We build low-voltage switchboards and buy in the main switch; we want our own.
The product is a four-pole air circuit breaker for 2000 A, bolted in place with its operating face through the cubicle door.

1. Volume is 3,000 a year, at a factory cost of at most €1,800.
2. It carries 2000 A continuously in every pole, neutral included, in 40 °C air, at 400/690 V, 50 Hz.
3. To IEC 60947-2 it breaks 80 kA at 400 V and 50 kA at 690 V, carries 55 kA for 1 s and withstands a 12 kV impulse.
4. It stands on two rails, on four M8 bolts at 435 × 150 mm. Rear terminals are 60 mm wide, at 95 mm pitch with the neutral on the left. Their rows lie 98 and 210 mm above the rails. Each has two M12 holes 40 mm apart, the outer one 284 mm behind the front bolts. Earth is an M12 stud.
5. Our doors have a 294 × 262 mm cut-out, centred 49.5 mm right of the bolts' middle and 159 mm above the rails.
6. Space is 550 mm wide, 450 high and 450 deep with any handle at rest. Mass is at most 65 kg.
7. Closing speed must not depend on the operator. Preparing it takes at most seven hand strokes of 150 N, or 7 s from our 230 V supply, fused at 4 A. It can reclose straight after opening.
8. An opening order wins at any moment, and loss of control voltage opens it. A standing closing order closes it once only.
9. Overcurrent protection is adjustable and works without control supply.
10. At least 40 control terminals are reachable from the front.
11. Arc gas goes neither towards the operator nor onto the terminals. Contacts can be inspected without loosening busbars.
12. It lasts 12,000 no-load cycles.
13. We have sheet-metal, machining, welding and assembly shops, and regular suppliers of castings, forgings, extrusions, plastic and thermoset mouldings, powder metal, springs, rubber, heat treatment, plating, windings and electronics.

**Design reasoning**

## What the ratings ask

- **Heat:** 2000 A through a 60 mm wide terminal. A bar 20 mm thick runs at 2000/1200 = 1.7 A/mm²; 15 mm would give 2.2.
- **Fault:** 80 kA means a first peak near 176 kA. It tries to blow the contacts open and pushes on everything that holds them.
- **Insulation:** a 12 kV impulse needs 14 mm of air.
- **Position:** the cut-out is centred almost on the third pole from the left. So the mechanism stands in front of that pole, and the neutral gets a narrow cover of its own outside the cut-out.

## Main choices

| Question | Chosen | Rejected, and why |
|---|---|---|
| Frame | Two insulating casings bolted together, forming four chambers | A cage of 4 mm steel, about 0.43 m², adds 13 kg. The chambers are still needed, and the total reaches about 66 kg |
| Closing energy | A spring, charged by handle or gearmotor | A handle that drives the poles directly closes them only as fast as the operator moves it |
| Opening at any moment | A folding linkage between cam and poles | Poles tied straight to the cam can't open until it has turned on |
| Pole shaft | Five bearings, one on each side of every pole | Two end bearings need a 45 mm shaft for the same bending stress |
| Current sensing | An iron core for power, an air-cored coil for measuring | One iron core for both saturates in a fault and misreads it |
| Arc chute | Two identical halves | Left and right halves need a second mould |

## Contacts that carry and contacts that burn

Eight copper fingers per pole, each 6 mm thick, span 59 mm of the bar. The push that parts a contact grows with the square of its current, so many fingers hold better than few. The copper carries 2.1 A/mm² in the blade and 3.5 beside the pivot hole. Twenty-four copper ropes link the fingers to the lower bar.

Each finger has two crowns. The upper one meets a tungsten-copper piece first and leaves it last, so the main silver-nickel contact doesn't take the arc. Two springs push each finger with 40 + 56 = 96 N when closed; by their levers that is about 74 N at the main crown. The open gap is 33 mm.

The arc climbs two runners into fourteen steel splitters, which make fifteen gaps in series. The gas then passes two staggered baffles and a slotted screen, and leaves through the hood's sides. A liner behind the chutes shuts the way down to the terminals.

## Storing and spending 41 J

The closing spring has 7 mm wire and a rate of 76 N/mm. It is preloaded by 17 mm and compressed 20 mm further, so its force runs from 1,290 to 2,820 N: 41 J. Contact and opening springs take about 13 J before friction. The rest moves the poles and closes against fault forces.

Two cams charge it through a rocker. Their slope falls as the force rises, so the torque stays near 2,750 N × 4.2 mm/rad = 11.5 N m. At a hand 140 mm from the camshaft that is 82 N. A stroke moves three teeth of 15°, and five strokes give 225°, past the crest at 221°. The gearmotor moves one tooth a turn: 15 turns at 220 rpm take 4.1 s.

A separate pair of drive cams lifts the poles. Its dwell keeps them closed while the spring is recharged, which gives the immediate reclosing.

## Orders that can't fight each other

The drive roller is held on its cam by a pair of links to a latched lever, the hatchet. Turning the trip half-shaft frees the hatchet; the linkage folds and two springs open the poles, wherever the cam stands. A lever on the trip shaft lifts the closing pawl off its dog, so a closing order does nothing while an opening order stands. That pawl also makes the button close once only; a relay does the same for the remote order.

## The pole shaft in a fault

I reckon with 10 kN per pole at the peak, still to be tested. The mechanism's pole is the worst, because there the main links hold all four with 4 × 10,000 N × 7.4/31.5 = 9.4 kN. That stands at 93° to the pole's own push, and the two add up to 13.3 kN. Between bearing faces the span is 81 mm, and the arms that bring the load in are 12.6 mm apart: 13,300/2 × (81 − 12.6)/2 = 227 N m. On the 23 mm shaft that is 190 MPa. Two poles on one side of the mechanism also twist it with 2 × 10,000 N × 7.4 mm = 148 N m. Together that makes about 218 MPa, against a yield of 345 at this thickness: a margin of 1.6. A 20 mm shaft would bear about 330 MPa. Its margin of 1.05 is too thin for a load I haven't measured, because a bent shaft lets the contacts part in a fault, which could injure someone standing at the door.

## Terminals and hood

Forty terminals in one row at 9.8 mm pitch take 392 mm. With a screw ear at each end that exceeds the 408 mm hood. Two tiers hold 24 and 23.

## Materials and processes

Fingers, splitters and terminals run to about 100,000 a year or more and pay for stamping tools. Most flat levers and plates needed once or twice per breaker are laser cut, which keeps tooling cost down.

| Pieces | Material | Process and what it asks |
|---|---|---|
| Casings, chutes, carriers | BMC (glass-polyester) | Compression moulded; draft, cored thick corners |
| Front and neutral covers, trip case | PC-ABS V0 | Injection moulded; 2 to 2.5 mm walls |
| Bars | Copper | Sawn, drilled, silver plated |
| Fingers, splitters | Copper; steel | Blanked; flat outlines |
| Contacts, tips | AgNi, AgSnO₂, tungsten-copper | Pressed and sintered; brazed |
| Charging and drive cams, ratchets, hatchet, prop | 16MnCr5 | Fine blanked, case hardened |
| Half-shafts | 16MnCr5 | Turned, cut to half section, hardened |
| Side plates, shelf, brackets, hood | Sheet steel | Cut and bent; zinc or powder coated |
| Shaft bearings, most sleeves | Sintered steel | Pressed; constant section but for the bearings' screw holes |
| Baffles, liners, pole links | Glass laminates | Routed or milled |

Bought: gearmotor, switches, relay, trip actuator, display, keys, needle bearings, bronze bushes, inserts and fasteners.

## Order of assembly

1. Braze the contacts and ropes, then plate the lower bar.
2. Bolt the poles into the rear casing, add the transformers and close the front casing.
3. Fit the pole shaft in its bearings.
4. Build the mechanism between its plates on the bench, bolt it on, pin it to the shaft and hook the opening springs.
5. Add trip unit, chutes, brackets, hood, terminal strip, covers and phase barriers.

## Check against the brief

| Need | Verdict |
|---|---|
| Cost €1,800 | Not costed; quotes and shop hours are still to be summed. Served by one chute half for both sides, laser-cut small runs, and solid silver alloys only at the contacts |
| 2000 A in 40 °C | To be tested, above all at contacts, ropes and finger pivots |
| Breaking, 55 kA for 1 s, impulse | To be tested. Open gap 33 mm and bars 35 mm apart, against 14 |
| Bolts, terminals, earth | Met: 9 mm holes at 435 × 150 mm, 60 mm bars at 95 mm pitch, 98 and 210 mm up, 13.5 mm holes in the terminals, the outer one 295 − 11 = 284 mm behind the front bolts, M12 stud |
| Door cut-out | Met, with 2.2 mm at each side and 2.0 above and below |
| Space | Met: 473 mm wide over the earth stud, 400 high over the hood's screws, 392 deep |
| Mass 65 kg | Estimated 53 kg; to be weighed |
| Charging | Five strokes at 82 N before friction and 4.1 s by calculation, with 85 VA or 0.4 A on the 4 A fuse; to be tested |
| Reclosing, opening priority, single closing | Provided for by linkage and relay; to be tested |
| Opening on loss of voltage | Undervoltage release fitted; to be tested |
| Protection | Self-powered and adjustable; to be tested |
| 40 terminals | Met: 47, of which 21 are spare |
| Gas path | Missed towards the operator while the links' slits are open; the rest to be tested |
| Inspection | Missed in a space 450 mm high: hood, its side supports and the chutes come off, busbars stay, but the hood must rise 394 − 311.5 = 82.5 mm, to 480, and a chute 105 mm tall must pass over the 394 mm partition, to 499. The buyer must say whether the cubicle opens above; if not, hood and partition must each be split about 342 mm up, so that the hood's upper part need rise only to 449 and a chute to 447 |
| 12,000 cycles | To be tested |

Weak spots I accept:

- The terminal strip must be unscrewed and tipped forward, and the hood's earth lead undone, before the hood lifts.
- The 10 mm² earth leads are bonds, not conductors for the full fault current.
- The undervoltage release blocks closing until control voltage returns.

One I don't accept: each link's slit leaves about 220 mm² open towards the mechanism, against 2,200 through the baffles, and hot gas can injure someone standing at the door that way. Before release the slits, still open in the model that follows, must be covered through the links' whole stroke; the cover's room and friction have to be worked out.

Another stays open: the poles share one space under the hood, because its vents are only at the sides, and their hot gas could flash over there. If the breaking tests show that, each pole needs walls and a vent of its own.

design.py (build123d, millimetres) builds the pieces and their assembly, and ends with product, the parts list, where each made piece names the folder of its shop programs. Its other words: bodies: what moves as one, the first standing still; joins: how the copies of a body hold; joints: a tree, each at 0 in the pose drawn; stops: copies that meet at the end of a range; loops: pins that close a linkage; followers: pushed along until they touch; springs: their two ends; cables: drawn only; order: each copy with the way it comes from, and how far; show: about six seconds of the product at work; stands: false if it is held, hung or bolted down; mounted: what a wall, door or bench holds; set: formed after fitting; limbs: a latch, tab or flap that bends as part of its piece; yearly: how many are made in a year; spec: the ratings, loads, sizes and flows of such a product; drives: what moves each axis; tools: tool points with their payload; harnesses: wires and cables with their ends, holds and runs, cut to length. Part 1 of 7:

FILE: design.py
"""Four-pole fixed air circuit breaker, 2000 A frame."""

import cmath
import math
from collections import defaultdict
from contextlib import contextmanager

from build123d import *


# ---- The side view: a point is y + z j, and angles run from +y towards +z ----

def polar(radius, angle):
    return cmath.rect(radius, math.radians(angle))


def heading(p):
    return math.degrees(cmath.phase(p))


def turned(p, about, angle):
    return about + (p - about) * polar(1, angle)


def meet(a, from_a, b, from_b, hand):
    """The point at these distances from a and b, left (1) or right (-1) of the line from a to b."""
    span = abs(b - a)
    return a + polar(from_a, heading(b - a) + hand * math.degrees(math.acos((from_a**2 + span**2 - from_b**2) / (2 * from_a * span))))


def asin(ratio):
    return math.degrees(math.asin(ratio))


def about(middle, half):
    return middle - half, middle + half


def row(count, pitch, middle=0):
    return [middle + (i - (count - 1) / 2) * pitch for i in range(count)]


# ---- Sizes ----

SIDES = (-1, 1)
DRAFT, DEEP_DRAFT, COVE = 1, 0.6, 1  # cove: the radius of a moulding's inside corners
RUN, TIGHT = 0.06, 0.03  # off a shaft that runs, onto one that is pressed
UNDER, IN_PLASTIC, GLUE_GAP = 0.02, 0.05, 0.05  # a hole that holds a stock pin: under it in steel, under it in plastic, over it if glued
PITCH = {3: 0.5, 4: 0.7, 5: 0.8, 6: 1, 8: 1.25}
CLIPS = {4: (3.2, 7, 0.6), 8: (6, 12, 0.7), 10: (8, 16, 1), 16: (12, 23, 1.3)}  # DIN 6799 by shaft: groove, outside, thickness
INSERTS = {5: (7, 9.5), 6: (8, 12.5), 8: (11, 8.5)}  # by thread: outside, length
INSERT_BOSS, TAPPING_INSERT = 16.4, (10, 9.2, 14)  # round an M6 insert; the self-tapping M6 insert: outside, hole, length

# Casings
POLE_PITCH = 95
POLE_X = row(4, POLE_PITCH)
POLES = ("N", "L1", "L2", "L3")
CASE_HALF, BAND_HALF = 193.5, 203
CASE_BOTTOM, BAND_Z, CASE_TOP = 10, 252, 311
CASE_FRONT, SPLIT, CASE_REAR = 57, 185, 230
BOSS_Y, WALL_Y, CHAMBER_FRONT, CHAMBER_REAR = 75, 83, 89, 216
CHAMBER_HALF, CHAMBER_FLOOR, CELLAR_Z, CELLAR_REAR, TUNNEL_FLOOR, CT_FLOOR, BOLT_SEAT = 41.5, 69, (17, 62), 219, 12.5, 204, 222.4
CASE_BOLTS = [(x, 30) for x in (-184, -POLE_PITCH, *about(POLE_X[2], 50), 184)] + [(x, 294) for x in (-CASE_HALF, *row(3, POLE_PITCH), CASE_HALF)]
LEAD_X, LEAD_Z, LEAD_W = -27, 54, 14  # the channel that takes each transformer's leads and plug into the room under its pole
LOOM_WAY, LOOM_HOLE, LOOM_D, LOOM_SLOT_Z = (-141, 42), 32, 9, (41, 55)  # the transformer loom's way through the front wall and the partitions
CELLAR_MOUNTS = [(x - 6, 36) for x in POLE_X]
TONGUES, TONGUE_W, TONGUE_H = [(x, (LOOM_SLOT_Z[1] + 2, 284)) for x in row(3, POLE_PITCH)] + [(s * 188.7, (70, 284)) for s in SIDES], 3.4, 4
WALL_RIB_X, WALL_RIB_Z, WALL_RIB_Y = (-162, -120, -24, 124), (100, 240), 77
CORED_CORNER, CORED_CORNERS = (6, 30), [(s * 196.5, 272) for s in SIDES]
ARM_POCKET_Z, ARM_POCKET_FLOOR, ARM_POCKET_WALL, LINK_SLIT_Z = (147, 198), 94.5, 3, (148.5, 188.5)
WALL_MOUNT, MOUNT_REACH, MOUNT_H, CLIP_OFFSET, CLIP_FOOT = (-91, 56), 9, 5, (9, 4), 2
FRONT_BOND_CLIP, REAR_BOND_CLIPS = (-109.5, 75), [(x, 204) for x in row(3, POLE_PITCH)]  # under the casings
PAD_X, EAR_X, EAR_Y, EAR_Z, RIB_X = 196.5, (195.8, 198.3), (44, 106), (152, 202), 200.7
LUG_Y, LUG_Z, LUG_X = (162, 202), (132, 147), 208
RECESS_X, RECESS_Y, RECESS_Z = CASE_HALF - 6, (109, 178), (210, BAND_Z - 0.5)
BAND_NOTCH, BAND_NOTCH_DEPTH = (about(CASE_FRONT, 12), about(BAND_Z, 10)), 2
BLOCK_AT, BLOCK_SIZE = (72, 136), (30, 15)

# Side brackets
FOOT_HALF, BRACKET_X, BRACKET_T, BRACKET_Y = 228.5, 204, 3, (-5, 204)
FOOT_X, FOOT_Y = 217.5, (11, 161)
FOOT_STUDS = (15, 18)
TAB_BOLT, DIMPLE_BOLT, EARTH_AT = (172, 243), (67, 49), (128, 45)
DIMPLE_D, DIMPLE_SINK, BOLT_HOLE = 22, BRACKET_X - BRACKET_T - PAD_X, 9
WEB_INSIDE, EARTH_LUGS = BRACKET_X - BRACKET_T, {-1: (-135, -45), 1: (-45,)}  # the ways that the bonds' lugs point

# Hood
HOOD_HALF, HOOD_Y, HOOD_TOP, HOOD_T, HOOD_BROW = 204, (23, 237), 397, 1.5, 331
VENT_Y, VENT_Z, VENT_W = row(5, 29, 146), (318, 378), 7
HOOD_SEAM = 0.2
HOOD_RELIEF = 2 * HOOD_T + HOOD_SEAM
HOOD_SCREW_X, SUPPORT_Y, HOOD_SCREW_SPAN = 185, 126.5, 169
HOOD_SCREWS = [(s * HOOD_SCREW_X, y) for s in SIDES for y in row(2, HOOD_SCREW_SPAN, SUPPORT_Y)]
SUPPORT_SCREW_X, SUPPORT_SCREW_SPAN, SUPPORT_T = 193, 76, 2
SUPPORT_SCREWS = [(s * SUPPORT_SCREW_X, y) for s in SIDES for y in row(2, SUPPORT_SCREW_SPAN, SUPPORT_Y)]
HOOD_BOND, BOND_THREAD, CLINCH_NUTS = 222 + 324j, 6, {3: (4.2, 6.3, 1.5), 6: (8.7, 11, 4)}  # nuts by thread: shank, body, height
LINER_HALF, LINER_Y, LINER_T, LINER_HOLE = 200.5, (34, 233.5), 1.5, 4
BACK_LINER_T, BACK_LINER_Z, BACK_LINER_SCREWS = 5, 300, [(x, 305.5) for x in POLE_X]
SUPPORT_TOP = HOOD_TOP - HOOD_T - LINER_T
PARTITION_Y, PARTITION_T, PARTITION_TONGUE, PARTITION_GROOVE = 67.5, 3, 178, 6

# Covers
COVER_X, COVER_HALF, COVER_WIDE, COVER_STEP, COVER_TOP, COVER_WALL = 49.5, 145, 155.5, 239, 327, 2.5
NOSE_Y, NOSE_Z, COVER_EDGE = -53, (30, 288), 0.8
COVER_LEFT, COVER_RIGHT = ((COVER_X + s * COVER_WIDE, COVER_X + s * COVER_HALF) for s in SIDES)
NEUTRAL_X, SEAM, FLARE = [-x for x in COVER_RIGHT], 0.8, CASE_FRONT * math.tan(math.radians(DRAFT))
COVER_SCREWS = [(COVER_X + s * half, z) for half, z in ((141.5, 297), (131, 22)) for s in SIDES]
NEUTRAL_SCREWS = [(-191, 297), (-180, 22), (-109.5, 22)]
SCREW_SEAT, SPACER_Y, COVER_RIB = 4.5, 7, (1.4, 5)
WIRE_NOTCH = (-62, 166, 7)  # left, right, front
SLOT_X, SLOT_Z, SLOT_BACK, SLOT_SILL = (101, 126.5), (34, 275), -11, 47.5
SHIELD_T, SHIELD_Y, SHIELD_Z, SHIELD_SCREWS = 1.5, SLOT_BACK + COVER_WALL + 0.5, (166, 263), [(x, 208) for x in row(2, 13, sum(SLOT_X) / 2)]
BUTTON_X, BUTTON_Z, BUTTON_W, BUTTON_TRAVEL = (24.5, 76.5), 202, 25, 5.8
FLAG_Z = 159.5
RATING_LABEL, RATING_SIZE, DATA_LABEL, DATA_SIZE = (161, 215.5), (53, 80), (161, 106), (57, 100)
WIRING_LABEL, WIRING_SIZE, WARNING_LABEL, WARNING_SIZE = (91, 311.5), (151, 28), (-41, 315), (42, 15)
NUMBER_Z, NUMBER_SIZE, CURRENT_LABEL, CURRENT_SIZE = 362, (235, 9), (-21.5, 194), (16, 6)

# Trip unit and its door
TRIP_X, TRIP_HALF, TRIP_Z, TRIP_FACE, OVERLAY_T = -46, 41, (36, 280), -50, 0.3
TRIP_BACK, TRIP_WALL, BOARD_Y, BOARD_T, BOARD_Z, BOARD_SIZE = -18, 2, -41, 1.6, 146, (74, 204)
BOARD_HOLE, BOARD_SCREWS = 3.2, [(TRIP_X + s * half, z) for half, z in ((21, 72.5), (31, 141.5), (31, 205), (31, 241)) for s in SIDES]
BACK_SCREWS, BACK_SPACER = [(TRIP_X - 32, 262), (TRIP_X + 32, 262), (TRIP_X, 47)], 22
TRIP_FEET = [(TRIP_X + s * 13, z) for z in (25, 291) for s in SIDES]
KEY_X = row(5, 14, TRIP_X)
KEYS = [*((x, 65) for x in KEY_X), *((KEY_X[i], 80) for i in (0, 3, 4)), (KEY_X[4], 131), (KEY_X[4], 152)]
DISPLAY_AT, DISPLAY_SIZE, SOCKET_AT, RESET_Z = (-51, 171), (50, 19), (KEY_X[3], 52), 268
GUARD_SCREWS, GUARD_SEAT = [(TRIP_X + s * 26.5, 52) for s in SIDES], TRIP_FACE - OVERLAY_T - 1.5
LAMPS = [*((-20.5, z) for z in row(3, 7, DISPLAY_AT[1])), *((x, 152) for x in row(6, 9, -54)), *((x, 122) for x in row(5, 11.5, -54))]  # behind the overlay
PLUGS = {"Supply plug": ((-56, 236), (18, 32)), "Actuator plug": ((-70, 191), (15, 32)), "Transformer plug": ((TRIP_X, 92), (57, 20)), "Sensor plug": ((TRIP_X, 106), (48, 16))}  # place, window
SUPPLY_MOUNT, ACTUATOR_MOUNT, TRIP_BRACKET_T = (-81, 242), (-71, 232), 2
DOOR_HALF, DOOR_Z, DOOR_Y, DOOR_WALL = 42, (35, 277), -62, 2
DOOR_HINGE, KNUCKLE_Z, DOOR_SWING, DOOR_PIN, DOOR_HOLE = (-84.75, -57.5), ((37.4, 43), (269, 274.6)), 96, 2, 2.1
DOOR_RIM, DOOR_TAB_Y, DOOR_TAB_Z, SEAL_EYE, SEAL_EYE_D = NOSE_Y - 0.2, (-60.8, -58.5), (63, 79), (TRIP_X + DOOR_HALF + 2, 68), 2
WINDOW_X, WINDOW_Z = (-82, -7), (39, 272.5)
CATCH_X, CATCH_Z, CATCH_HALF, CATCH_SLIT = TRIP_X + DOOR_HALF + 0.7, 152, 5, 1
CATCH_BARB, CATCH_TIP, CATCH_BEND = 0.6, -48.2, 4
ACTUATOR_TRAVEL, ACTUATOR_SCREW, ACTUATOR_LENGTH, STRIKER_T, STRIKER_ARM, RESET_LENGTH = 10, 7, 40, 5, 32, 14
STRIKER_BACK = TRIP_BACK + TRIP_BRACKET_T + ACTUATOR_LENGTH + ACTUATOR_TRAVEL + STRIKER_T

# Terminal strip
STRIP_X, STRIP_BACK, STRIP_FLANGE, STRIP_Z, STRIP_HALF = 48.5, 22.5, 18.5, (333, 393), 135
TERMINAL_PITCH, TERMINAL_W, TERMINAL_T, TERMINAL_THREAD, COLLAR_H, CLAMP_T = 9.8, 7.2, 1.2, 3, 1.2, 0.8
CELL_DEPTH, TAIL_DROP, TAIL_LENGTH, TAIL_W, TAIL_BARB, STRIP_WALL = 6, 5.2, 5.5, 3, 0.7, 2
TIER_HALF, TIER_BOTTOM, WIRING_ROOF = (118.8, 115.5), 356, 4.3
WIRE_DEPTH, COMB_Z = CELL_DEPTH + TAIL_LENGTH - 1, (TIER_BOTTOM + 0.5, TIER_BOTTOM + 3)  # a wire hangs this far behind its tier's front
TERMINAL_X, ALARM_TERMINALS, AUX_TERMINALS = dict(enumerate(row(47, TERMINAL_PITCH / 2), 1)), range(3, 6), range(36, 48)  # by their numbers
WIRE_MM2, WIRE_D = {n: 1.5 if n in ALARM_TERMINALS else 1 if n in AUX_TERMINALS else 0.75 for n in TERMINAL_X}, {0.75: 2.3, 1: 2.6, 1.5: 3}
TIERS = ((24, -4, 373), (23, 8, 386.5))  # terminals, front, height of the screws
STRIP_SCREW_X, STRIP_SCREW_Z, WIRE_SCREW_Z = 127, 379.5, 351.5
STRIP_CORINGS = ((335, 347), (356, 374), (385, 391))

# Poles
BAR_W, BAR_T, BAR_END, LOWER_Z, UPPER_Z = 60, 20, 315, 98, 210
BAR_HOLE, BAR_HOLES = 13.5, (20, 60)  # bar end 60, for M12
ANCHOR_D, ANCHOR_H, ANCHOR_BOLT_X, ANCHOR_BOLT_DROP, BAR_SCREW_X, ANCHOR_SINK, BAR_THREAD = 20, 18, 10, 11, 22, 11, 13.5
BAR_PIN, BAR_PIN_DEPTH = 4, 9  # it locates bar and runner on the anchor block
ANCHOR_BOLT_SINK, BAR_WALLS = 8, ((UPPER_Z, CHAMBER_REAR, CASE_REAR), (LOWER_Z, SPLIT, CT_FLOOR))  # each bar's height, and both faces of its wall
CLEAR_M6, COUNTERBORE_M6, PIN_D = 6.6, 11, 8
CONTACT_Y, CONTACT_T, RUNNER_T, ARCING_T, TOE_LIFT = 178, 3, 3, 2, 3.4  # the main contacts have 3 of wipe, and may wear 1.6 before the toes land
ARCING_SEAT = CONTACT_Y + TOE_LIFT + ARCING_T
ROPE_D, ROPE_Y, ROPE_HEELS, ROPE_SEAT = 6, row(3, 8, 152.5), row(3, 7), 3  # the seats lie over the carrier's pivot, so the ropes keep their length
# Closed, arm and link stand 13 degrees short of their dead centre, which keeps most of the poles' push off the latch
POLE_SHAFT, ARM, ARM_ANGLE, SHAFT_SWING, LINK_LENGTH, LINK_T = complex(CASE_FRONT, 198), 32, -83, 51.5, 54, 8
ARM_OPEN, ARM_SHUT = (POLE_SHAFT + polar(ARM, ARM_ANGLE + turn) for turn in (0, SHAFT_SWING))
CARRIER_PIVOT, EYE_RADIUS, FINGER_SHUT, FINGER_ROCK = complex(150, LOWER_Z), 68, 164 + 185j, 14
EYE_OPEN, EYE_SHUT = (meet(CARRIER_PIVOT, EYE_RADIUS, arm, LINK_LENGTH, -1) for arm in (ARM_OPEN, ARM_SHUT))
CARRIER_SWING = heading((EYE_OPEN - CARRIER_PIVOT) / (EYE_SHUT - CARRIER_PIVOT))
FINGER_PIN, CARRIER_TILT = turned(FINGER_SHUT, CARRIER_PIVOT, CARRIER_SWING), CARRIER_SWING - FINGER_ROCK
FINGER_T, FINGER_PITCH, FINGER_SPACER, FINGER_BACK, FINGER_FACE, FINGER_HUB, FINGER_HEEL = 6, 7.6, 1.5, -8, 11.5, 10, -19
FINGER_X, MAIN_TIP, ARCING_TIP, TIP_LENGTH, TIP_CROWN = row(8, FINGER_PITCH), 23, 49, 12, 20
FINGER_BORE, TIP_LEDGE, POCKET_FLOOR, POCKET_HEIGHTS = 8.1, 0.8, -27, (13, 21)
CARRIER_HALF, CARRIER_FACE, CARRIER_BACK, CARRIER_STEP, CARRIER_BROW, CARRIER_TOP, CARRIER_TIE, LEG_T = 31.25, -13, -31, -12, 16.5, -21.5 + 45j, -22 + 2j, 3
CARRIER_EYE, LEG_FOOT = ((p - FINGER_PIN) / polar(1, CARRIER_TILT) for p in (EYE_OPEN, CARRIER_PIVOT))
CARRIER_CORING, CARRIER_CORING_D = (CARRIER_EYE + CARRIER_TIE) / 2, 6
LOWER_FRONT, POLE_CLIP, SHIM = CARRIER_PIVOT.real - 13, CARRIER_HALF + LEG_T + 0.3, (14, 8, 1)
CARRIER_GUIDES, CARRIER_GUIDE_W, CARRIER_PLAY = ((CARRIER_HALF + LEG_T, 141, 166), (CARRIER_HALF, 209, 156)), 9, 0.3  # beside the legs and the carrier: face, height, rear end
BUFFER_SIZE, BUFFER_T, BUFFER_Z, BUFFER_SEAT = (48, 16), 12, 212, 3
CT_DEPTH, CT_HALF, CT_CORNER, CT_BORE, CT_LAYER, CT_CORE, CT_WALL = 16, (41.5, 24), 11.5, (32, 12), 3.7, 2.1, 1.5
SENSOR_DEPTH, SENSOR_LAYER, SENSOR_FORMER, POTTING_T = 6, 0.5, 6, 2
CT_ROOM = CT_DEPTH + SENSOR_DEPTH + POTTING_T
CT_SCREWS, CT_NOTCH, CT_NOTCH_DEPTH = [(s * 30, 32) for s in SIDES], (about(LEAD_X, 3.2), about(-CT_HALF[1], 3)), 11
BARRIER_X, BARRIER_Z, BARRIER_T, BARRIER_GROOVE, BARRIER_END = row(3, POLE_PITCH), (42, 282), 2.8, 4, BAR_END + 15
BARRIER_EARS, BARRIER_EAR_T = ((7, 160), (-7, 260)), 2.5
BARRIER_SCREWS = [(x + dx, z) for x in BARRIER_X for dx, z in BARRIER_EARS]
REAR_PANELS, PANEL_DEPTH = ((143, 172), (230, 264), (268, 296)), 7  # cored, with ribs between them

# Arc chutes
CHUTE_Y, CHUTE_HALF, CHUTE_END, CHUTE_Z, CHUTE_FLANGE, CHUTE_EAR, EAR_T = 152.5, 38, 62, (242, 338), 45, 77, 5
CHUTE_SCREWS = [(s * 25, t * 71) for t in SIDES for s in SIDES]
GROOVE_Y, SPLITTER_Z, SPLITTER_T, SPLITTER_HALF = row(16, 7), (248, 320), 2, 34.9
BAFFLE_Z, BAFFLE_T, BAFFLE_END, VENT_PITCH, CHUTE_WALL, CHUTE_LAP = (323, 329.5), 3, 56, 12, 4, 2
BAFFLE_SLOT, BAFFLE_SLOTS = (56, 5), row(8, VENT_PITCH, VENT_PITCH / 4)
SCREEN_Z, SCREEN_T, SCREEN_SLOT, SCREEN_SLOTS = 334.7, 1, (28, 1.5), [(x, y) for x in row(2, 31) for y in row(28, 3.6)]

# Pole shaft
POLE_SHAFT_D, POLE_SHAFT_X, ARM_T, ARM_GAP, ARM_HUB, ARM_EYE = 23, about(0, 185.5), 4, 4.3, 16.5, 9
# Each pole has a bearing on both sides, and each bearing stands on a partition or a side wall of the casing
SADDLE_X, SADDLE_W, SADDLE_T, SADDLE_HALF, SADDLE_BORE, CAP_SCREW, CAP_T = (-178, *row(3, POLE_PITCH), 178), 14, 14, 24, POLE_SHAFT_D + 0.2, 17.5, 24.5
CAP_SCREWS, LINK_CLIP = [(x, POLE_SHAFT.imag + s * CAP_SCREW) for x in SADDLE_X for s in SIDES], ARM_GAP + ARM_T + 0.1
SADDLE_Y = CASE_FRONT + SADDLE_T
SPRING_ARM_ANGLE, SPRING_ARM_X, OPENING_X, OPENING_ANCHOR = 154, 75.3, 63.7, 42 + 301j
SPRING_ARM = POLE_SHAFT + polar(ARM, SPRING_ARM_ANGLE)
FLAG_CAM_R, FLAG_LOBE = 13, polar(9, 190)
AUX_X, AUX_Z, AUX_TRAVEL = 165.5, 230, 6
RELAY_AT, RELAY_H, RELAY_COLUMNS, RELAY_ROWS = (135, 268), 42, row(2, 10), row(4, -6)
RELAY_SCREWS = [(RELAY_AT[0], z) for z in row(2, 38, RELAY_AT[1])]
AUX_SCREWS = [(AUX_X - 2 + s * 8, 284) for s in SIDES]

# Mechanism frame
MECH_X, PLATE_IN, PLATE_T, PLATE_FRONT = POLE_X[2], 34, 4, -35
PLATE_OUT = PLATE_IN + PLATE_T
PIVOT_CLIP = PLATE_OUT + 0.15
TAB_X, TAB_Z = 49, (147, 252)
TAB_SCREWS = [(MECH_X + s * TAB_X, z) for s in SIDES for z in TAB_Z]
BOND_AT, LUG_T, LUG_REACH, LUG_BARREL = 66 + 44j, 1, 14, 6.4
PLATE_CLIPS = ((-29 + 205j, 180), (32 + 144j, -90))  # of the limit switch's wires: screw, and the way to the loop
FRAME_SPACERS, FRONT_BAR, FRONT_BAR_W = (-32 + 47j, 58 + 258j), -29 + 220j, 12
SHELF_Z, SHELF_T, SHELF_REAR, BUSH_D, BUSH_FLANGE, POST_THREAD = 226, 4, 28, 20, 2, 10

# Cams and closing spring
CAMSHAFT, CAMSHAFT_X, CAM_SEAT, CAM_FLAT, JOURNAL, JOURNAL_FLAT, CAM_PLAY = 8 + 86j, (-2, 150.5), 20, 8.2, 16, 6.5, 0.02
CAM_T, COLLAR_HALF, CAM_SLEEVE, ROLLER_D = 5, 3.5, 9.2, 16
LEVER_JOURNAL, LEVER_JOURNAL_FLAT, END_JOURNAL, BUSH_WALL = 12, 4, 8, 2  # the camshaft steps down past each flat, so that every bush runs on a full round
LEVER_BUSH_D, END_BUSH_D = (d + 2 * BUSH_WALL for d in (LEVER_JOURNAL, END_JOURNAL))
SPRING_PIN, LINK_SPIGOT, PAWL_PIN, PAWL_SPIGOT, STUD_FILLET, STAKE = 12, 4, 6, 5, 0.5, (1.6, 0.8)  # a staked head: wider than its spigot, high
ROLLER_CUP, ROLLER_W, ROLLER_PLAY = 12, 8, 0.2  # HK 0808, which bears 1400 N in each of the rocker's rollers
ROCKER_T, STUD_SEAT, STUD_HEAD, STUD_CLIP = 6, 14, (18, 2), ROLLER_W + 2 * ROLLER_PLAY
CAM_SHOULDERS, CAM_COLLAR = row(2, 2 * (PLATE_IN - 2.2), MECH_X), row(2, 2 * COLLAR_HALF, MECH_X)
CREST, CHARGED = 221, 229  # camshaft angles
CHARGE_PITCH, DWELL = (28, 48), 57  # of the rollers' centres from the camshaft
# Each law is a run of (camshaft angle, the roller's travel per degree)
RISE = ((0, 0), (12, 0.14), (55, 0.105), (125, 0.085), (207, 0.072), (CREST, 0))  # charging takes an even 11.5 N m
FALL = ((CREST, 0), (225, 0.044), (231, 0.044), (240, 0.06), (286, 0.07), (298, 0.17), (314, 0.31), (332, 0.38), (350, 0.16), (360, 0))  # 7 N m on the prop, 37 through the wipe
LIFT = ((CHARGED + 2, 0), (240, 0.29), (290, 0.32), (330, 0.22), (349, 0))
ROCKER, ROCKER_ARM, ROCKER_X, HORN, HORN_R = 66 + 78j, 42, 23.5, polar(46, 88), 6
ROCKER_ROLLER, ROLLER_CHARGED = (meet(CAMSHAFT, r, ROCKER, ROCKER_ARM, -1) for r in CHARGE_PITCH)
ROCKER_SWING = heading((ROLLER_CHARGED - ROCKER) / (ROCKER_ROLLER - ROCKER))
SPRING_EYE = ROCKER + polar(ROCKER_ARM, -90 - ROCKER_SWING / 2)
GUIDE_SHOULDER, GUIDE_W, GUIDE_T, SEAT_T, CLOSING_LENGTH, CLOSING_D = 13, 26, 6, 5, 100, 42
GUIDE_REACH = GUIDE_SHOULDER + 2 * SEAT_T + CLOSING_LENGTH + 6
SPRING_ANCHOR = SPRING_EYE + GUIDE_REACH

# Releases
RELEASES = ("shunt release", "undervoltage release", "closing coil")
COIL_X, COIL_Y, COIL_H, COIL_STROKE, CORE_H, CORE_POCKET, YOKE_T, YOKE_HALF, YOKE_SCREW = (27, 53, 79), -7, 44, 7, 15, 13, 2, 15, 23
CORE_D, CORE_SPIGOT, CORE_BORES, ROD_D, ROD_HOLE, BOBBIN_FLANGE, WINDING_D, COIL_LEAD = 10, 8.2, (3.3, 6.5), 3, 9.2, 1.5, 23, 34
STOP_RING, TAIL_D, PLUNGER_EDGES = 3, 8, (0.2, 1.5)
PLUNGER_H, TAIL_H = COIL_H - CORE_H - COIL_STROKE - STOP_RING, STOP_RING + COIL_STROKE + SHELF_T - 0.2
SHELF_SCREW, BOX_SCREWS = (COIL_X[1], COIL_Y - YOKE_SCREW), [(x, COIL_Y + YOKE_SCREW) for x in COIL_X[:2]]
BAR_RELIEF, BAR_RELIEFS = 1.6, [about(x - MECH_X, 3) for x in COIL_X[::2]]
YOKE_SCREWS = [(x, y) for x in COIL_X for y in row(2, 2 * YOKE_SCREW, COIL_Y) if (x, y) != SHELF_SCREW]

# The releases' boards and their box
BOX_X, BOX_Y, BOX_FLOOR, BOX_WALL, BOX_FOOT = about(MECH_X, 33), (20.2, 51.8), 234.5, 1.5, 2
RELEASE_BOARD, BOARD_PITCH = (26, 60), 20.5
RELEASE_BOARD_X = row(3, BOARD_PITCH, 55)
RELEASE_BOARD_AT, BOX_ROOF = complex(sum(BOX_Y) / 2, BOX_FLOOR + RELEASE_BOARD[1] / 2), BOX_FLOOR + RELEASE_BOARD[1] + 0.3
MAINS_HEADER, COIL_HEADER, CLAMP_WINDOW, CLAMP_X = -5.7 + 21.5j, 6.6 + 23.5j, (16, 24.4), [x - BOARD_T - 4.4 for x in RELEASE_BOARD_X]  # a board's headers and plugs

# The rail to which the looms are tied
RAIL_T, RAIL_Y, RAIL_Z, RAIL_HALF, RAIL_NOTCH = 2, 15, 281, 6, (4, 2)
RAIL_TIES, RAIL_HEAD, RAIL_SCREWS = row(4, BOARD_PITCH, CLAMP_X[1]), (140, 302), (29 + 266j, 43 + 266j)

# Latches and linkage
# Trip-free: all through the lift the main link stands 9 degrees or more steeper than the cam's push. So the curved links always pull the hatchet
# onto the trip shaft, and the linkage folds wherever the cam stands. Closed, they pull 9 beside the hatchet's pivot, which keeps the latch light.
HATCHET, HATCHET_ARM, CURVED_LINK, CURVED_BOW, MAIN_LINK, LATCH_T = 23 + 173j, 32, 98.5, 150, 72.4, 6
MAIN_LINK_X, CURVED_LINK_X, STEEL_LINK_T, LINK_STUD = 8.8, 12, 3, 48
MAIN_CLIP, ROLLER_CLIP = (x + STEEL_LINK_T + 0.2 for x in (MAIN_LINK_X, CURVED_LINK_X))
PIN_SLEEVE = 4  # it sets the main pin's right clip beyond the curved links, where an applicator reaches it from the front
ROLLER_TRIPPED, ROLLER_SHUT = (meet(CAMSHAFT, DWELL, arm, MAIN_LINK, -1) for arm in (ARM_OPEN, ARM_SHUT))
PIN_TRIPPED, PIN_LATCHED = (meet(HATCHET, HATCHET_ARM, roller, CURVED_LINK, -1) for roller in (ROLLER_TRIPPED, ROLLER_SHUT))
HATCHET_SWING = heading((PIN_TRIPPED - HATCHET) / (PIN_LATCHED - HATCHET))
ROLLER_RESET = meet(ARM_OPEN, MAIN_LINK, PIN_LATCHED, CURVED_LINK, 1)
TRIP_SHAFT, CLOSE_SHAFT, PROP = 14 + 216j, -25 + 187j, -25 + 142j
PIVOT_D, PIVOT_FLAT, LATCH_TURN, LATCH_RANGE, PROP_SWING, HATCHET_TIP, PROP_TIP = 10, 4, 17, 24, 9, 4, 8
RESET_TURN, RESET_PLAY = 1.5, 1.2  # unloaded, hatchet and prop stand this far past their shafts, and the roller off its cam
HATCHET_OVERRUN = 4  # tripped, it swings on this far to its stop
NEEDLE_D, NEEDLE_W, NEEDLE_OUT = 14, 10, 2  # HK 1010; on these the trip shaft lets go of the springs' 220 N with 0.27 N m, and of 800 N at a fault's peak with 0.7 N m
HATCHET_HOOK, HATCHET_ANCHOR, HATCHET_SPRING_X = HATCHET + polar(28, heading(TRIP_SHAFT - HATCHET) + HATCHET_SWING - 13), 66 + 232j, MECH_X - 7
HATCHET_STOP = HATCHET + polar(17, 118)
STOP_CHARGED = CAMSHAFT + polar(35, 143)
STOP_ROLLER = turned(STOP_CHARGED, CAMSHAFT, -CHARGED)
PROP_NOSE, PROP_KNEE, PROP_HOOK = STOP_CHARGED + polar(12.1, 205), -37 + 114j, -31 + 127j
PROP_STOP, PROP_HOOK_RESET = PROP + polar(11, 250), turned(PROP_HOOK, PROP, RESET_TURN)
PADDLE_T, PADDLE_END, PADDLE_TAB, NOTCH_Z = 2.5, 68, 2, 203
PADDLE_CLIP = TRIP_X - PADDLE_T / 2 - MECH_X
LATCH_CUT, SHAFT_END, LEVER_FLAT = LATCH_T + 2, 2.5, PIVOT_FLAT + 0.05
TRIP_CLIP, DOG_CLIP = PIVOT_CLIP + NEEDLE_OUT, PIVOT_CLIP + PLATE_T + 0.2
TRIP_CUT, TRIP_FLAT = heading(HATCHET - TRIP_SHAFT) - LATCH_TURN, (PADDLE_CLIP - SHAFT_END, PADDLE_CLIP + PADDLE_T)  # the way that the cut looks; the lever's seat
CLOSING_CUT, CLOSING_FLAT = heading(PROP - CLOSE_SHAFT) + LATCH_TURN, (PLATE_OUT + 0.2, DOG_CLIP + SHAFT_END)
LATCH_SPRING, FLAG_SWING, FLAG_R, FLAG_SEAT = 24, 13, 72, -42 + 165j
SPRING_FLAG_X = MECH_X + ROCKER_X + PLATE_T / 2
FLAG_PEGS, FLAG_PEG = [(x, FLAG_SEAT.real) for x in (BUTTON_X[0], SPRING_FLAG_X)], (4.6, 3)  # across, high
PROP_ANCHOR = PROP_HOOK_RESET + LATCH_SPRING + 3
TANG_Z = TRIP_SHAFT.imag + (SHELF_Z - PADDLE_T - TRIP_SHAFT.imag) / math.cos(math.radians(LATCH_RANGE)) - (TRIP_SHAFT.real - COIL_Y + 1.5) * math.tan(math.radians(LATCH_RANGE))
GUIDE_FLOOR, WELL_HALF, BUTTON_FLOOR = -37.5, 14.7, -49
GUIDE_SCREWS = [(x, FRONT_BAR.imag + 1.5) for x in (40, 66)]

# The anti-pump pawl, through which button and coil turn the closing shaft
LEVER_X, DOG_X, PUMP_ARM, PUMP_PIN, PUMP_BORE = 75.3, MECH_X + CLOSING_FLAT[0], 24, 4, 4.05
PUMP_PIVOT, PUMP_HOOK, PUMP_TAIL = CLOSE_SHAFT + PUMP_ARM, -7.5 + 6.5j, 9 - 2.5j
PUMP_ANCHOR = PUMP_PIVOT + PUMP_HOOK + (LATCH_SPRING + 3) * 1j
DOG_FACE, DOG_ROOT, DOG_RIM, DOG_HOOK = -54, 13, 15.5, CLOSE_SHAFT + polar(11, -78)
DOG_ANCHOR = DOG_HOOK + polar(LATCH_SPRING + 3, -24)
KNOCK_OFF = turned(PUMP_PIVOT + PUMP_TAIL - PUMP_PIN / 2 * 1j, CLOSE_SHAFT, -LATCH_TURN - 1.5)
BUTTON_RELEASE, COIL_RELEASE = 4.6, 5.7  # travel at which the prop is free and the pawl still holds

# The ready lever, through which an opening order lifts that pawl, so that no closing order frees the spring
SICKLE_W, SICKLE_SWEEP, READY_T, READY_TIP, READY_FLAT = 5, 72, 2, 2.5, (TRIP_CLIP, DOG_CLIP + SHAFT_END)
READY_NOSE = CLOSE_SHAFT + polar(PUMP_ARM + SICKLE_W / 2 + READY_TIP + 0.4, 63)

# The interlock that bars closing while the breaker is closed
INTERLOCK_X, INTERLOCK_TURN, INTERLOCK_HOOK = MECH_X - PLATE_IN + 3.7, 110, HATCHET + 2 - 14j
INTERLOCK_LOBE, INTERLOCK_ANCHOR = FLAG_LOBE * polar(1, INTERLOCK_TURN), INTERLOCK_HOOK + LATCH_SPRING + 1.5
CROSS_PIN, CROSS_PIN_LENGTH, CROSS_PIN_ARM = 4, 24, 17.5
CROSS_PIN_WAY = heading(HATCHET - CLOSE_SHAFT) + 90 - asin(CROSS_PIN_ARM / abs(HATCHET - CLOSE_SHAFT))
FEELER, LOBE_SHUT = (POLE_SHAFT + INTERLOCK_LOBE - HATCHET).imag, turned(POLE_SHAFT + INTERLOCK_LOBE, POLE_SHAFT, SHAFT_SWING) - HATCHET
INTERLOCK_SWING = heading(LOBE_SHUT) - asin(FEELER / abs(LOBE_SHUT))

# Handle
GRIP_X, GRIP_HUB, GRIP_WALL, GRIP_EDGE, HANDLE_SWING = (103.5, 124), 40, 2.5, 1.5, 55
GRIP_FRONT = [-35 + 256j, -46.5 + 147j, -38.5 + 116j]
GRIP_PIN, GRIP_PINS, GRIP_RIBS, GRIP_HOLE = 4, (-25 + 238j, -27 + 165j), (175, 230), 4.1

# Ratchets and motor
TEETH, TOOTH_TIP, TOOTH_ROOT, TOOTH_RAKE, TOOTH_LAND = 24, 30, 26.5, 1.6, 3
TOOTH = 360 / TEETH
PAWL_LENGTH, PAWL_NOSE, PAWL_CIRCLE, PAWL_T, PAWL_HOOK, MOTOR_RATCHET_T = 22, 0.6, 40, 6, 1.5 - 13.5j, 7.8
PAWL_BACK, PAWL_SOCKET, PAWL_SOCKET_POINT = -10, 4.5, 0.9  # the spring's pin stands in a hole in the pawl's back
HAND_FACE, MOTOR_FACE = 107, -21  # the teeth that the pawls push next
HAND_RATCHET_X, HANDLE_X, MOTOR_LEVER_X, MOTOR_RATCHET_X, MOTOR_PLATE_X = 110.2, 116.5, 131.5, 135.9, 144.5
LEVER_BORE = LEVER_JOURNAL + 0.05  # the bush closes in by nearly as much when it is pressed
HANDLE_TAIL, PILLAR_CIRCLE, PILLAR_LENGTH = -23, 66, MOTOR_PLATE_X - MECH_X - PLATE_OUT
PILLARS = (*(CAMSHAFT + polar(PILLAR_CIRCLE, a) for a in (HANDLE_TAIL - asin(14 / PILLAR_CIRCLE), HANDLE_TAIL + HANDLE_SWING + asin(14 / PILLAR_CIRCLE))), 15 + 24j)
HANDLE_HOOK, HANDLE_ANCHOR, HANDLE_SPRING_X = CAMSHAFT + polar(48, HANDLE_TAIL), 28 + 23j, 98.2
MOTOR_REACH, THROW, ECCENTRIC_D, MOTOR_SHAFT, ECCENTRIC_FLAT = 48, 8, 28, 8, 3.2
MOTOR = CAMSHAFT + polar(MOTOR_REACH, 110)
MOTOR_IDLE = 36  # the motor's turn from the end of the back stroke until its pawl meets a tooth
ECCENTRIC = turned(meet(CAMSHAFT, math.sqrt(MOTOR_REACH**2 - THROW**2), MOTOR, THROW, -1), MOTOR, MOTOR_IDLE)
MOTOR_SCREWS = (-20 - 18j, -20 + 18j, 20 + 18j)
MOTOR_AXIS, MOTOR_TOP, SWITCH_H, SWITCH_T, SWITCH_END, AUX_H, AUX_BAYS = 21, 100, 16, 10, 23, 26, row(6, 8.6, 15)
SPADE, SPADE_H = (4.8, 0.5), 8  # quick-connect tabs to IEC 61210
MOTOR_TABS, SWITCH_TABS, AUX_TABS = [(u, MOTOR_AXIS - 14) for u in row(2, 10)], row(3, -5.5, SWITCH_H / 2), row(3, 10, -2)  # a contact's are common, make and break
SWITCH_PRESS, SWITCH_GAP = 1.8, 1.2  # a micro switch changes over within 1.2; pressed, its plunger still stands out by the gap
CUTOFF_X, CUTOFF_T, CUTOFF_R, CUTOFF_FLOOR, CUTOFF_AT = 8.2, 6, 19.3, 17, CHARGED - 3
LIMIT_SWITCH, LIMIT_SCREWS, LIMIT_PLUNGER = CAMSHAFT + (CUTOFF_R + SWITCH_GAP) * 1j, (-2 + 13j, 20.2 + 2.7j), 4
ALARM_SWITCH = complex(TRIP_X, STRIKER_BACK + SWITCH_GAP)
ALARM_SCREWS = [(TRIP_X - p.real, ALARM_SWITCH.imag + p.imag) for p in LIMIT_SCREWS]
CUTOFF_CLIP = CUTOFF_X - CUTOFF_T - 0.2
CAM_STEPS = HAND_RATCHET_X + PAWL_T, MOTOR_PLATE_X - 0.3
CAM_FLATS = ((JOURNAL_FLAT, CAMSHAFT_X[0], CUTOFF_X), *((CAM_FLAT, *sorted(ends)) for ends in zip(CAM_SHOULDERS, CAM_COLLAR)),
             (JOURNAL_FLAT, HAND_RATCHET_X, CAM_STEPS[0]), (LEVER_JOURNAL_FLAT, MOTOR_RATCHET_X, CAM_STEPS[1]))


def pawl_seat(face, slack):
    """Pivot and heading of a pawl whose nose lies on a tooth's back, slack degrees short of the face of the next."""
    root, crest = polar(TOOTH_ROOT, face), polar(TOOTH_TIP, face - TOOTH + TOOTH_LAND)
    tip = CAMSHAFT + root + (crest - root) * slack / (TOOTH - TOOTH_LAND) + polar(PAWL_NOSE, heading(crest - root)) * (1.25 + 1j)
    pivot = meet(CAMSHAFT, PAWL_CIRCLE, tip, PAWL_LENGTH, -1)
    return pivot, heading(tip - pivot)


def pawl_anchor(pivot, angle):
    return pivot + (PAWL_HOOK + LATCH_SPRING + 3) * polar(1, angle)


HAND_PAWL, MOTOR_PAWL, HOLDING_PAWL = pawl_seat(HAND_FACE, 7), pawl_seat(MOTOR_FACE, 0.3), pawl_seat(MOTOR_FACE + 5 * TOOTH, 0.3)


def travelled(law, angle):
    """The share of its travel that a cam's law has given at this camshaft angle."""
    def travel(end):
        runs = [(min(max(end - a, 0), b - a), rate, (after - rate) / (b - a)) for (a, rate), (b, after) in zip(law, law[1:])]
        return sum(run * (rate + gain * run / 2) for run, rate, gain in runs)

    return travel(angle) / travel(360)


def charge_roller(angle):
    """The rocker's roller at this camshaft angle."""
    low, high = CHARGE_PITCH
    return meet(CAMSHAFT, low + (high - low) * (travelled(RISE, angle) - travelled(FALL, angle)), ROCKER, ROCKER_ARM, -1)


def drive_roller(angle):
    """The latched drive roller at this camshaft angle."""
    low = abs(ROLLER_RESET - CAMSHAFT) - RESET_PLAY
    return meet(CAMSHAFT, low + (DWELL - low) * travelled(LIFT, angle), PIN_LATCHED, CURVED_LINK, -1)


def shaft_angle(angle):
    """The pole shaft's turn at this camshaft angle, while closing."""
    return max(heading((meet(POLE_SHAFT, ARM, drive_roller(angle), MAIN_LINK, 1) - POLE_SHAFT) / (ARM_OPEN - POLE_SHAFT)), 0)


def hatchet_angle(angle):
    """The hatchet's turn at this turn of the pole shaft, while the roller runs on the dwell."""
    roller = meet(CAMSHAFT, DWELL, turned(ARM_OPEN, POLE_SHAFT, angle), MAIN_LINK, -1)
    return heading((meet(HATCHET, HATCHET_ARM, roller, CURVED_LINK, -1) - HATCHET) / (PIN_TRIPPED - HATCHET))


def cam_point(roller, angle, play=0):
    """The point of a cam that bears the roller at this camshaft angle."""
    before, here, after = ((roller(a) - CAMSHAFT) * polar(1, -a) for a in (angle - 0.01, angle, angle + 0.01))
    return here + polar(ROLLER_D / 2 + play, heading(after - before) - 90)


# ---- Sketches and features ----

CUT = Mode.SUBTRACT


def uv(p):
    return (p.real, p.imag) if isinstance(p, (complex, int, float)) else tuple(p[:2])


def rect(u, v, radius=0):
    with BuildSketch(mode=Mode.PRIVATE) as sketch:
        with Locations((sum(u) / 2, sum(v) / 2)):
            Rectangle(abs(u[1] - u[0]), abs(v[1] - v[0]))
        if radius:
            fillet(sketch.vertices(), radius)
    return sketch.sketch


def panes(size, *spots, radius=0):
    with BuildSketch(mode=Mode.PRIVATE) as sketch:
        with Locations(*map(uv, spots or [0])):
            RectangleRounded(*size, radius) if radius else Rectangle(*size)
    return sketch.sketch


def discs(d, *spots):
    with BuildSketch(mode=Mode.PRIVATE) as sketch:
        with Locations(*map(uv, spots or [0])):
            Circle(d / 2)
    return sketch.sketch


def outline(*corners):
    """A polygon; a corner's third number is its radius."""
    points = [uv(c) for c in corners]
    clockwise = sum(a[0] * b[1] - b[0] * a[1] for a, b in zip(points, points[1:] + points[:1])) < 0
    with BuildSketch(mode=Mode.PRIVATE) as sketch:
        Polygon(*(points[::-1] if clockwise else points), align=None)
        for corner in corners:
            if isinstance(corner, tuple) and len(corner) == 3:
                fillet(sketch.vertices().sort_by_distance((*corner[:2], 0))[0], corner[2])
    return sketch.sketch

def arms(*chains):
    """Levers: each chain is a run of (centre, radius), joined by their tangents."""
    with BuildSketch(mode=Mode.PRIVATE) as sketch:
        for chain in chains:
            for (a, ra), (b, rb) in zip(chain, chain[1:]):
                way = polar(1, heading(b - a))
                left, right = (way * polar(1, s * (90 - asin((ra - rb) / abs(b - a)))) for s in (1, -1))
                with BuildLine():
                    Line(uv(a + ra * right), uv(b + rb * right))
                    ThreePointArc(uv(b + rb * right), uv(b + rb * way), uv(b + rb * left))
                    Line(uv(b + rb * left), uv(a + ra * left))
                    ThreePointArc(uv(a + ra * left), uv(a - ra * way), uv(a + ra * right))
                make_face()
    return sketch.sketch


def blended(radius, *shapes):
    """One outline, with its inside corners rounded."""
    with BuildSketch(mode=Mode.PRIVATE) as sketch:
        add(list(shapes))
        face = sketch.face()
        hollow = [v for v in sketch.vertices() if sum(face.is_inside(Vector(v) + uv(polar(0.05, a))) for a in range(2, 360, 5)) > 37]
        if hollow:
            fillet(hollow, radius)
    return sketch.sketch


def bent(thickness, radius, *path):
    """The section of sheet bent along this middle line, with this inside radius."""
    points = [complex(*uv(p)) for p in path]
    ways = [(b - a) / abs(b - a) for a, b in zip(points, points[1:])]
    faces = {}
    for s in SIDES:
        faces[s] = []
        for p, a, b in zip(points, [ways[0], *ways], [*ways, ways[-1]]):
            turn = cmath.phase(b / a)
            corner = uv(p + s * 1j * (a + b) / abs(a + b) * thickness / 2 / math.cos(turn / 2))
            faces[s].append((*corner, radius + thickness * (s * turn < 0)) if a != b else corner)
    return outline(*faces[-1], *faces[1][::-1])


def arc_slot(centre, start, sweep, width):
    with BuildSketch(mode=Mode.PRIVATE) as sketch:
        with BuildLine(mode=Mode.PRIVATE):
            path = ThreePointArc(*(uv(turned(start, centre, sweep * k / 2)) for k in range(3)))
        SlotArc(path, width)
    return sketch.sketch


def stop_slot(centre, pin, d, first, last=0):
    """A slot whose ends stop a pin at these turns about the centre."""
    play = asin(0.48 / abs(pin - centre))
    return arc_slot(centre, turned(pin, centre, first + play), last - first - 2 * play, d + 1)


def flatted(d, flat):
    """A circle with a flat on top, this far from its centre."""
    with BuildSketch(mode=Mode.PRIVATE) as sketch:
        Circle(d / 2)
        with Locations((0, flat + d / 2)):
            Rectangle(d, d, mode=CUT)
    return sketch.sketch


def pad(sketch, axis, start, end, draft=0, mode=Mode.ADD, edge=0):
    """Extrudes a sketch along x (drawn in y, z), y (in x, z) or z (in x, y); draft narrows it towards the end, and edge rounds the end."""
    plane, sense = {"x": (Plane.YZ, 1), "y": (Plane.XZ, -1), "z": (Plane.XY, 1)}[axis]
    solid = extrude(sketch, abs(end - start), dir=(0, 0, 1), taper=draft, mode=Mode.PRIVATE)
    if edge:
        solid = Part([s.fillet(edge, s.edges().group_by(Axis.Z)[-1]) for s in solid.solids()])
    if sense * (end - start) < 0:
        solid = solid.mirror(Plane.XY)
    add([plane.offset(sense * start).location * s for s in solid.solids()], mode=mode)


def pocket(sketch, axis, start, end, draft=0, edge=0):
    pad(sketch, axis, start, end, draft, CUT, edge)


def drafted_bore(d, waist, mouth, mode=CUT):
    """A moulded bore along z that widens from this diameter to its mouth."""
    pad(discs(d + 2 * abs(mouth - waist) * math.tan(math.radians(DEEP_DRAFT))), "z", mouth, waist, DEEP_DRAFT, mode)


def core_drill(thread):
    return round(thread - PITCH[thread] + 0.01, 1)


def blind_threads(thread, spots, axis, face, way, depth):
    """Tapped this deep, and drilled three pitches further."""
    pocket(discs(thread, *spots), axis, face, face + way * depth)
    pocket(discs(core_drill(thread), *spots), axis, face, face + way * (depth + 3 * PITCH[thread]))


def plate(thickness, shapes, *holes):
    """A flat piece on z = 0."""
    with BuildPart() as part:
        for shape in shapes:
            extrude(shape, thickness, dir=(0, 0, 1))
        for hole in holes:
            extrude(hole, thickness, dir=(0, 0, 1), mode=CUT)
    return part.part


def spindle(start, *steps, edge=0.4):
    """Revolves steps of (diameter, end) about z, with both ends chamfered."""
    corners, z = [], start
    for d, end in steps:
        corners += [(d / 2, z), (d / 2, end)]
        z = end
    first, last, (low, high) = corners[0][0], corners[-1][0], edge if isinstance(edge, tuple) else (edge, edge)
    half = outline((0, start), (first - low, start), (first, start + low), *corners[1:-1], (last, z - high), (last - high, z), (0, z))
    revolve((Plane.XZ * half).faces(), Axis.Z)


def grooves(d, *seats):
    """DIN 6799 grooves; each seat is (z of the clip's bearing face, the side on which the clip lies)."""
    root, _, thickness = CLIPS[d]
    for z, s in seats:
        pocket(discs(d + 1) - discs(root), "z", z, z + s * (thickness + 0.05))


# ---- Casings ----

def casing_section():
    right = [(CASE_HALF, CASE_BOTTOM), (CASE_HALF, BAND_Z), (BAND_HALF, BAND_Z + 0.2), (BAND_HALF, CASE_TOP)]
    return outline(*right, *((-x, z) for x, z in right[::-1]))


def chamber(x, floor):
    """A pole's room; its walls swell round the casings' bolts."""
    return rect(about(x, CHAMBER_HALF), (floor, CASE_TOP + 10), 3) - discs(INSERT_BOSS, *CASE_BOLTS)


def cellar(x):
    """The cored room under a pole; under the mechanism it is the closing spring's tunnel."""
    return rect((max(x - CHAMBER_HALF, -178), min(x + CHAMBER_HALF, 178)), (TUNNEL_FLOOR if x == MECH_X else CELLAR_Z[0], CELLAR_Z[1]), 3) - discs(INSERT_BOSS, *CASE_BOLTS)


def rear_rooms(mode=CUT):
    """Behind each pole's chamber and cellar, round the boss of its lower bar, and the transformer loom's slot from cellar to cellar."""
    pad(rect((POLE_X[0], POLE_X[-1]), LOOM_SLOT_Z), "y", SPLIT, CELLAR_REAR, DEEP_DRAFT, mode, 2 * COVE)
    for x in POLE_X:
        pad(chamber(x, 134), "y", SPLIT, CHAMBER_REAR, DEEP_DRAFT, mode)
        pad(cellar(x), "y", SPLIT, CELLAR_REAR, DEEP_DRAFT, mode)
        boss = rect(about(x, BAR_W / 2 + 5), (0, LOWER_Z + BAR_T / 2 + 6), 3)
        pad(rect(about(x, CHAMBER_HALF - 0.5), (CHAMBER_FLOOR, 130), 2) - boss, "y", SPLIT, CT_FLOOR - 8, DRAFT, mode)


def tongues(play):
    """They locate the casings on each other, and keep the arc's gas in its own pole."""
    return sum((rect(about(x, TONGUE_W / 2 + play), (low - play, high + play), 1) for x, (low, high) in TONGUES), Sketch())


def insert_holes(thread, spots, axis, face, way):
    d, length = INSERTS[thread]
    pocket(discs(d, *spots), axis, face, face + way * (length + 1.5))


def anchor_bolts(z):
    return [(x + s * ANCHOR_BOLT_X, z - BAR_T / 2 - ANCHOR_BOLT_DROP) for x in POLE_X for s in SIDES]


def chute_screws(end):
    return [(x + dx, CHUTE_Y + dy) for x in POLE_X for dx, dy in CHUTE_SCREWS if dy * end > 0]


def wall_bosses(size, spots, front):
    """Bosses of the mechanism bay that run into its rim."""
    for x, z in spots:
        (left, right), (low, high) = about(x, size[0] / 2), about(z, size[1] / 2)
        pad(rect((max(left, 1 - CASE_HALF), min(right, CASE_HALF - 1)), (max(low, CASE_BOTTOM + 1), high), 3), "y", WALL_Y, front, DRAFT)


def arm_pocket(x, wall):
    """The mechanism's is larger, for the main links, their pin and their roller."""
    half, low = (20, 100) if x == MECH_X else (13, ARM_POCKET_Z[0])
    return rect(about(x, half + wall), (low - wall, ARM_POCKET_Z[1] + wall), 2 + wall)
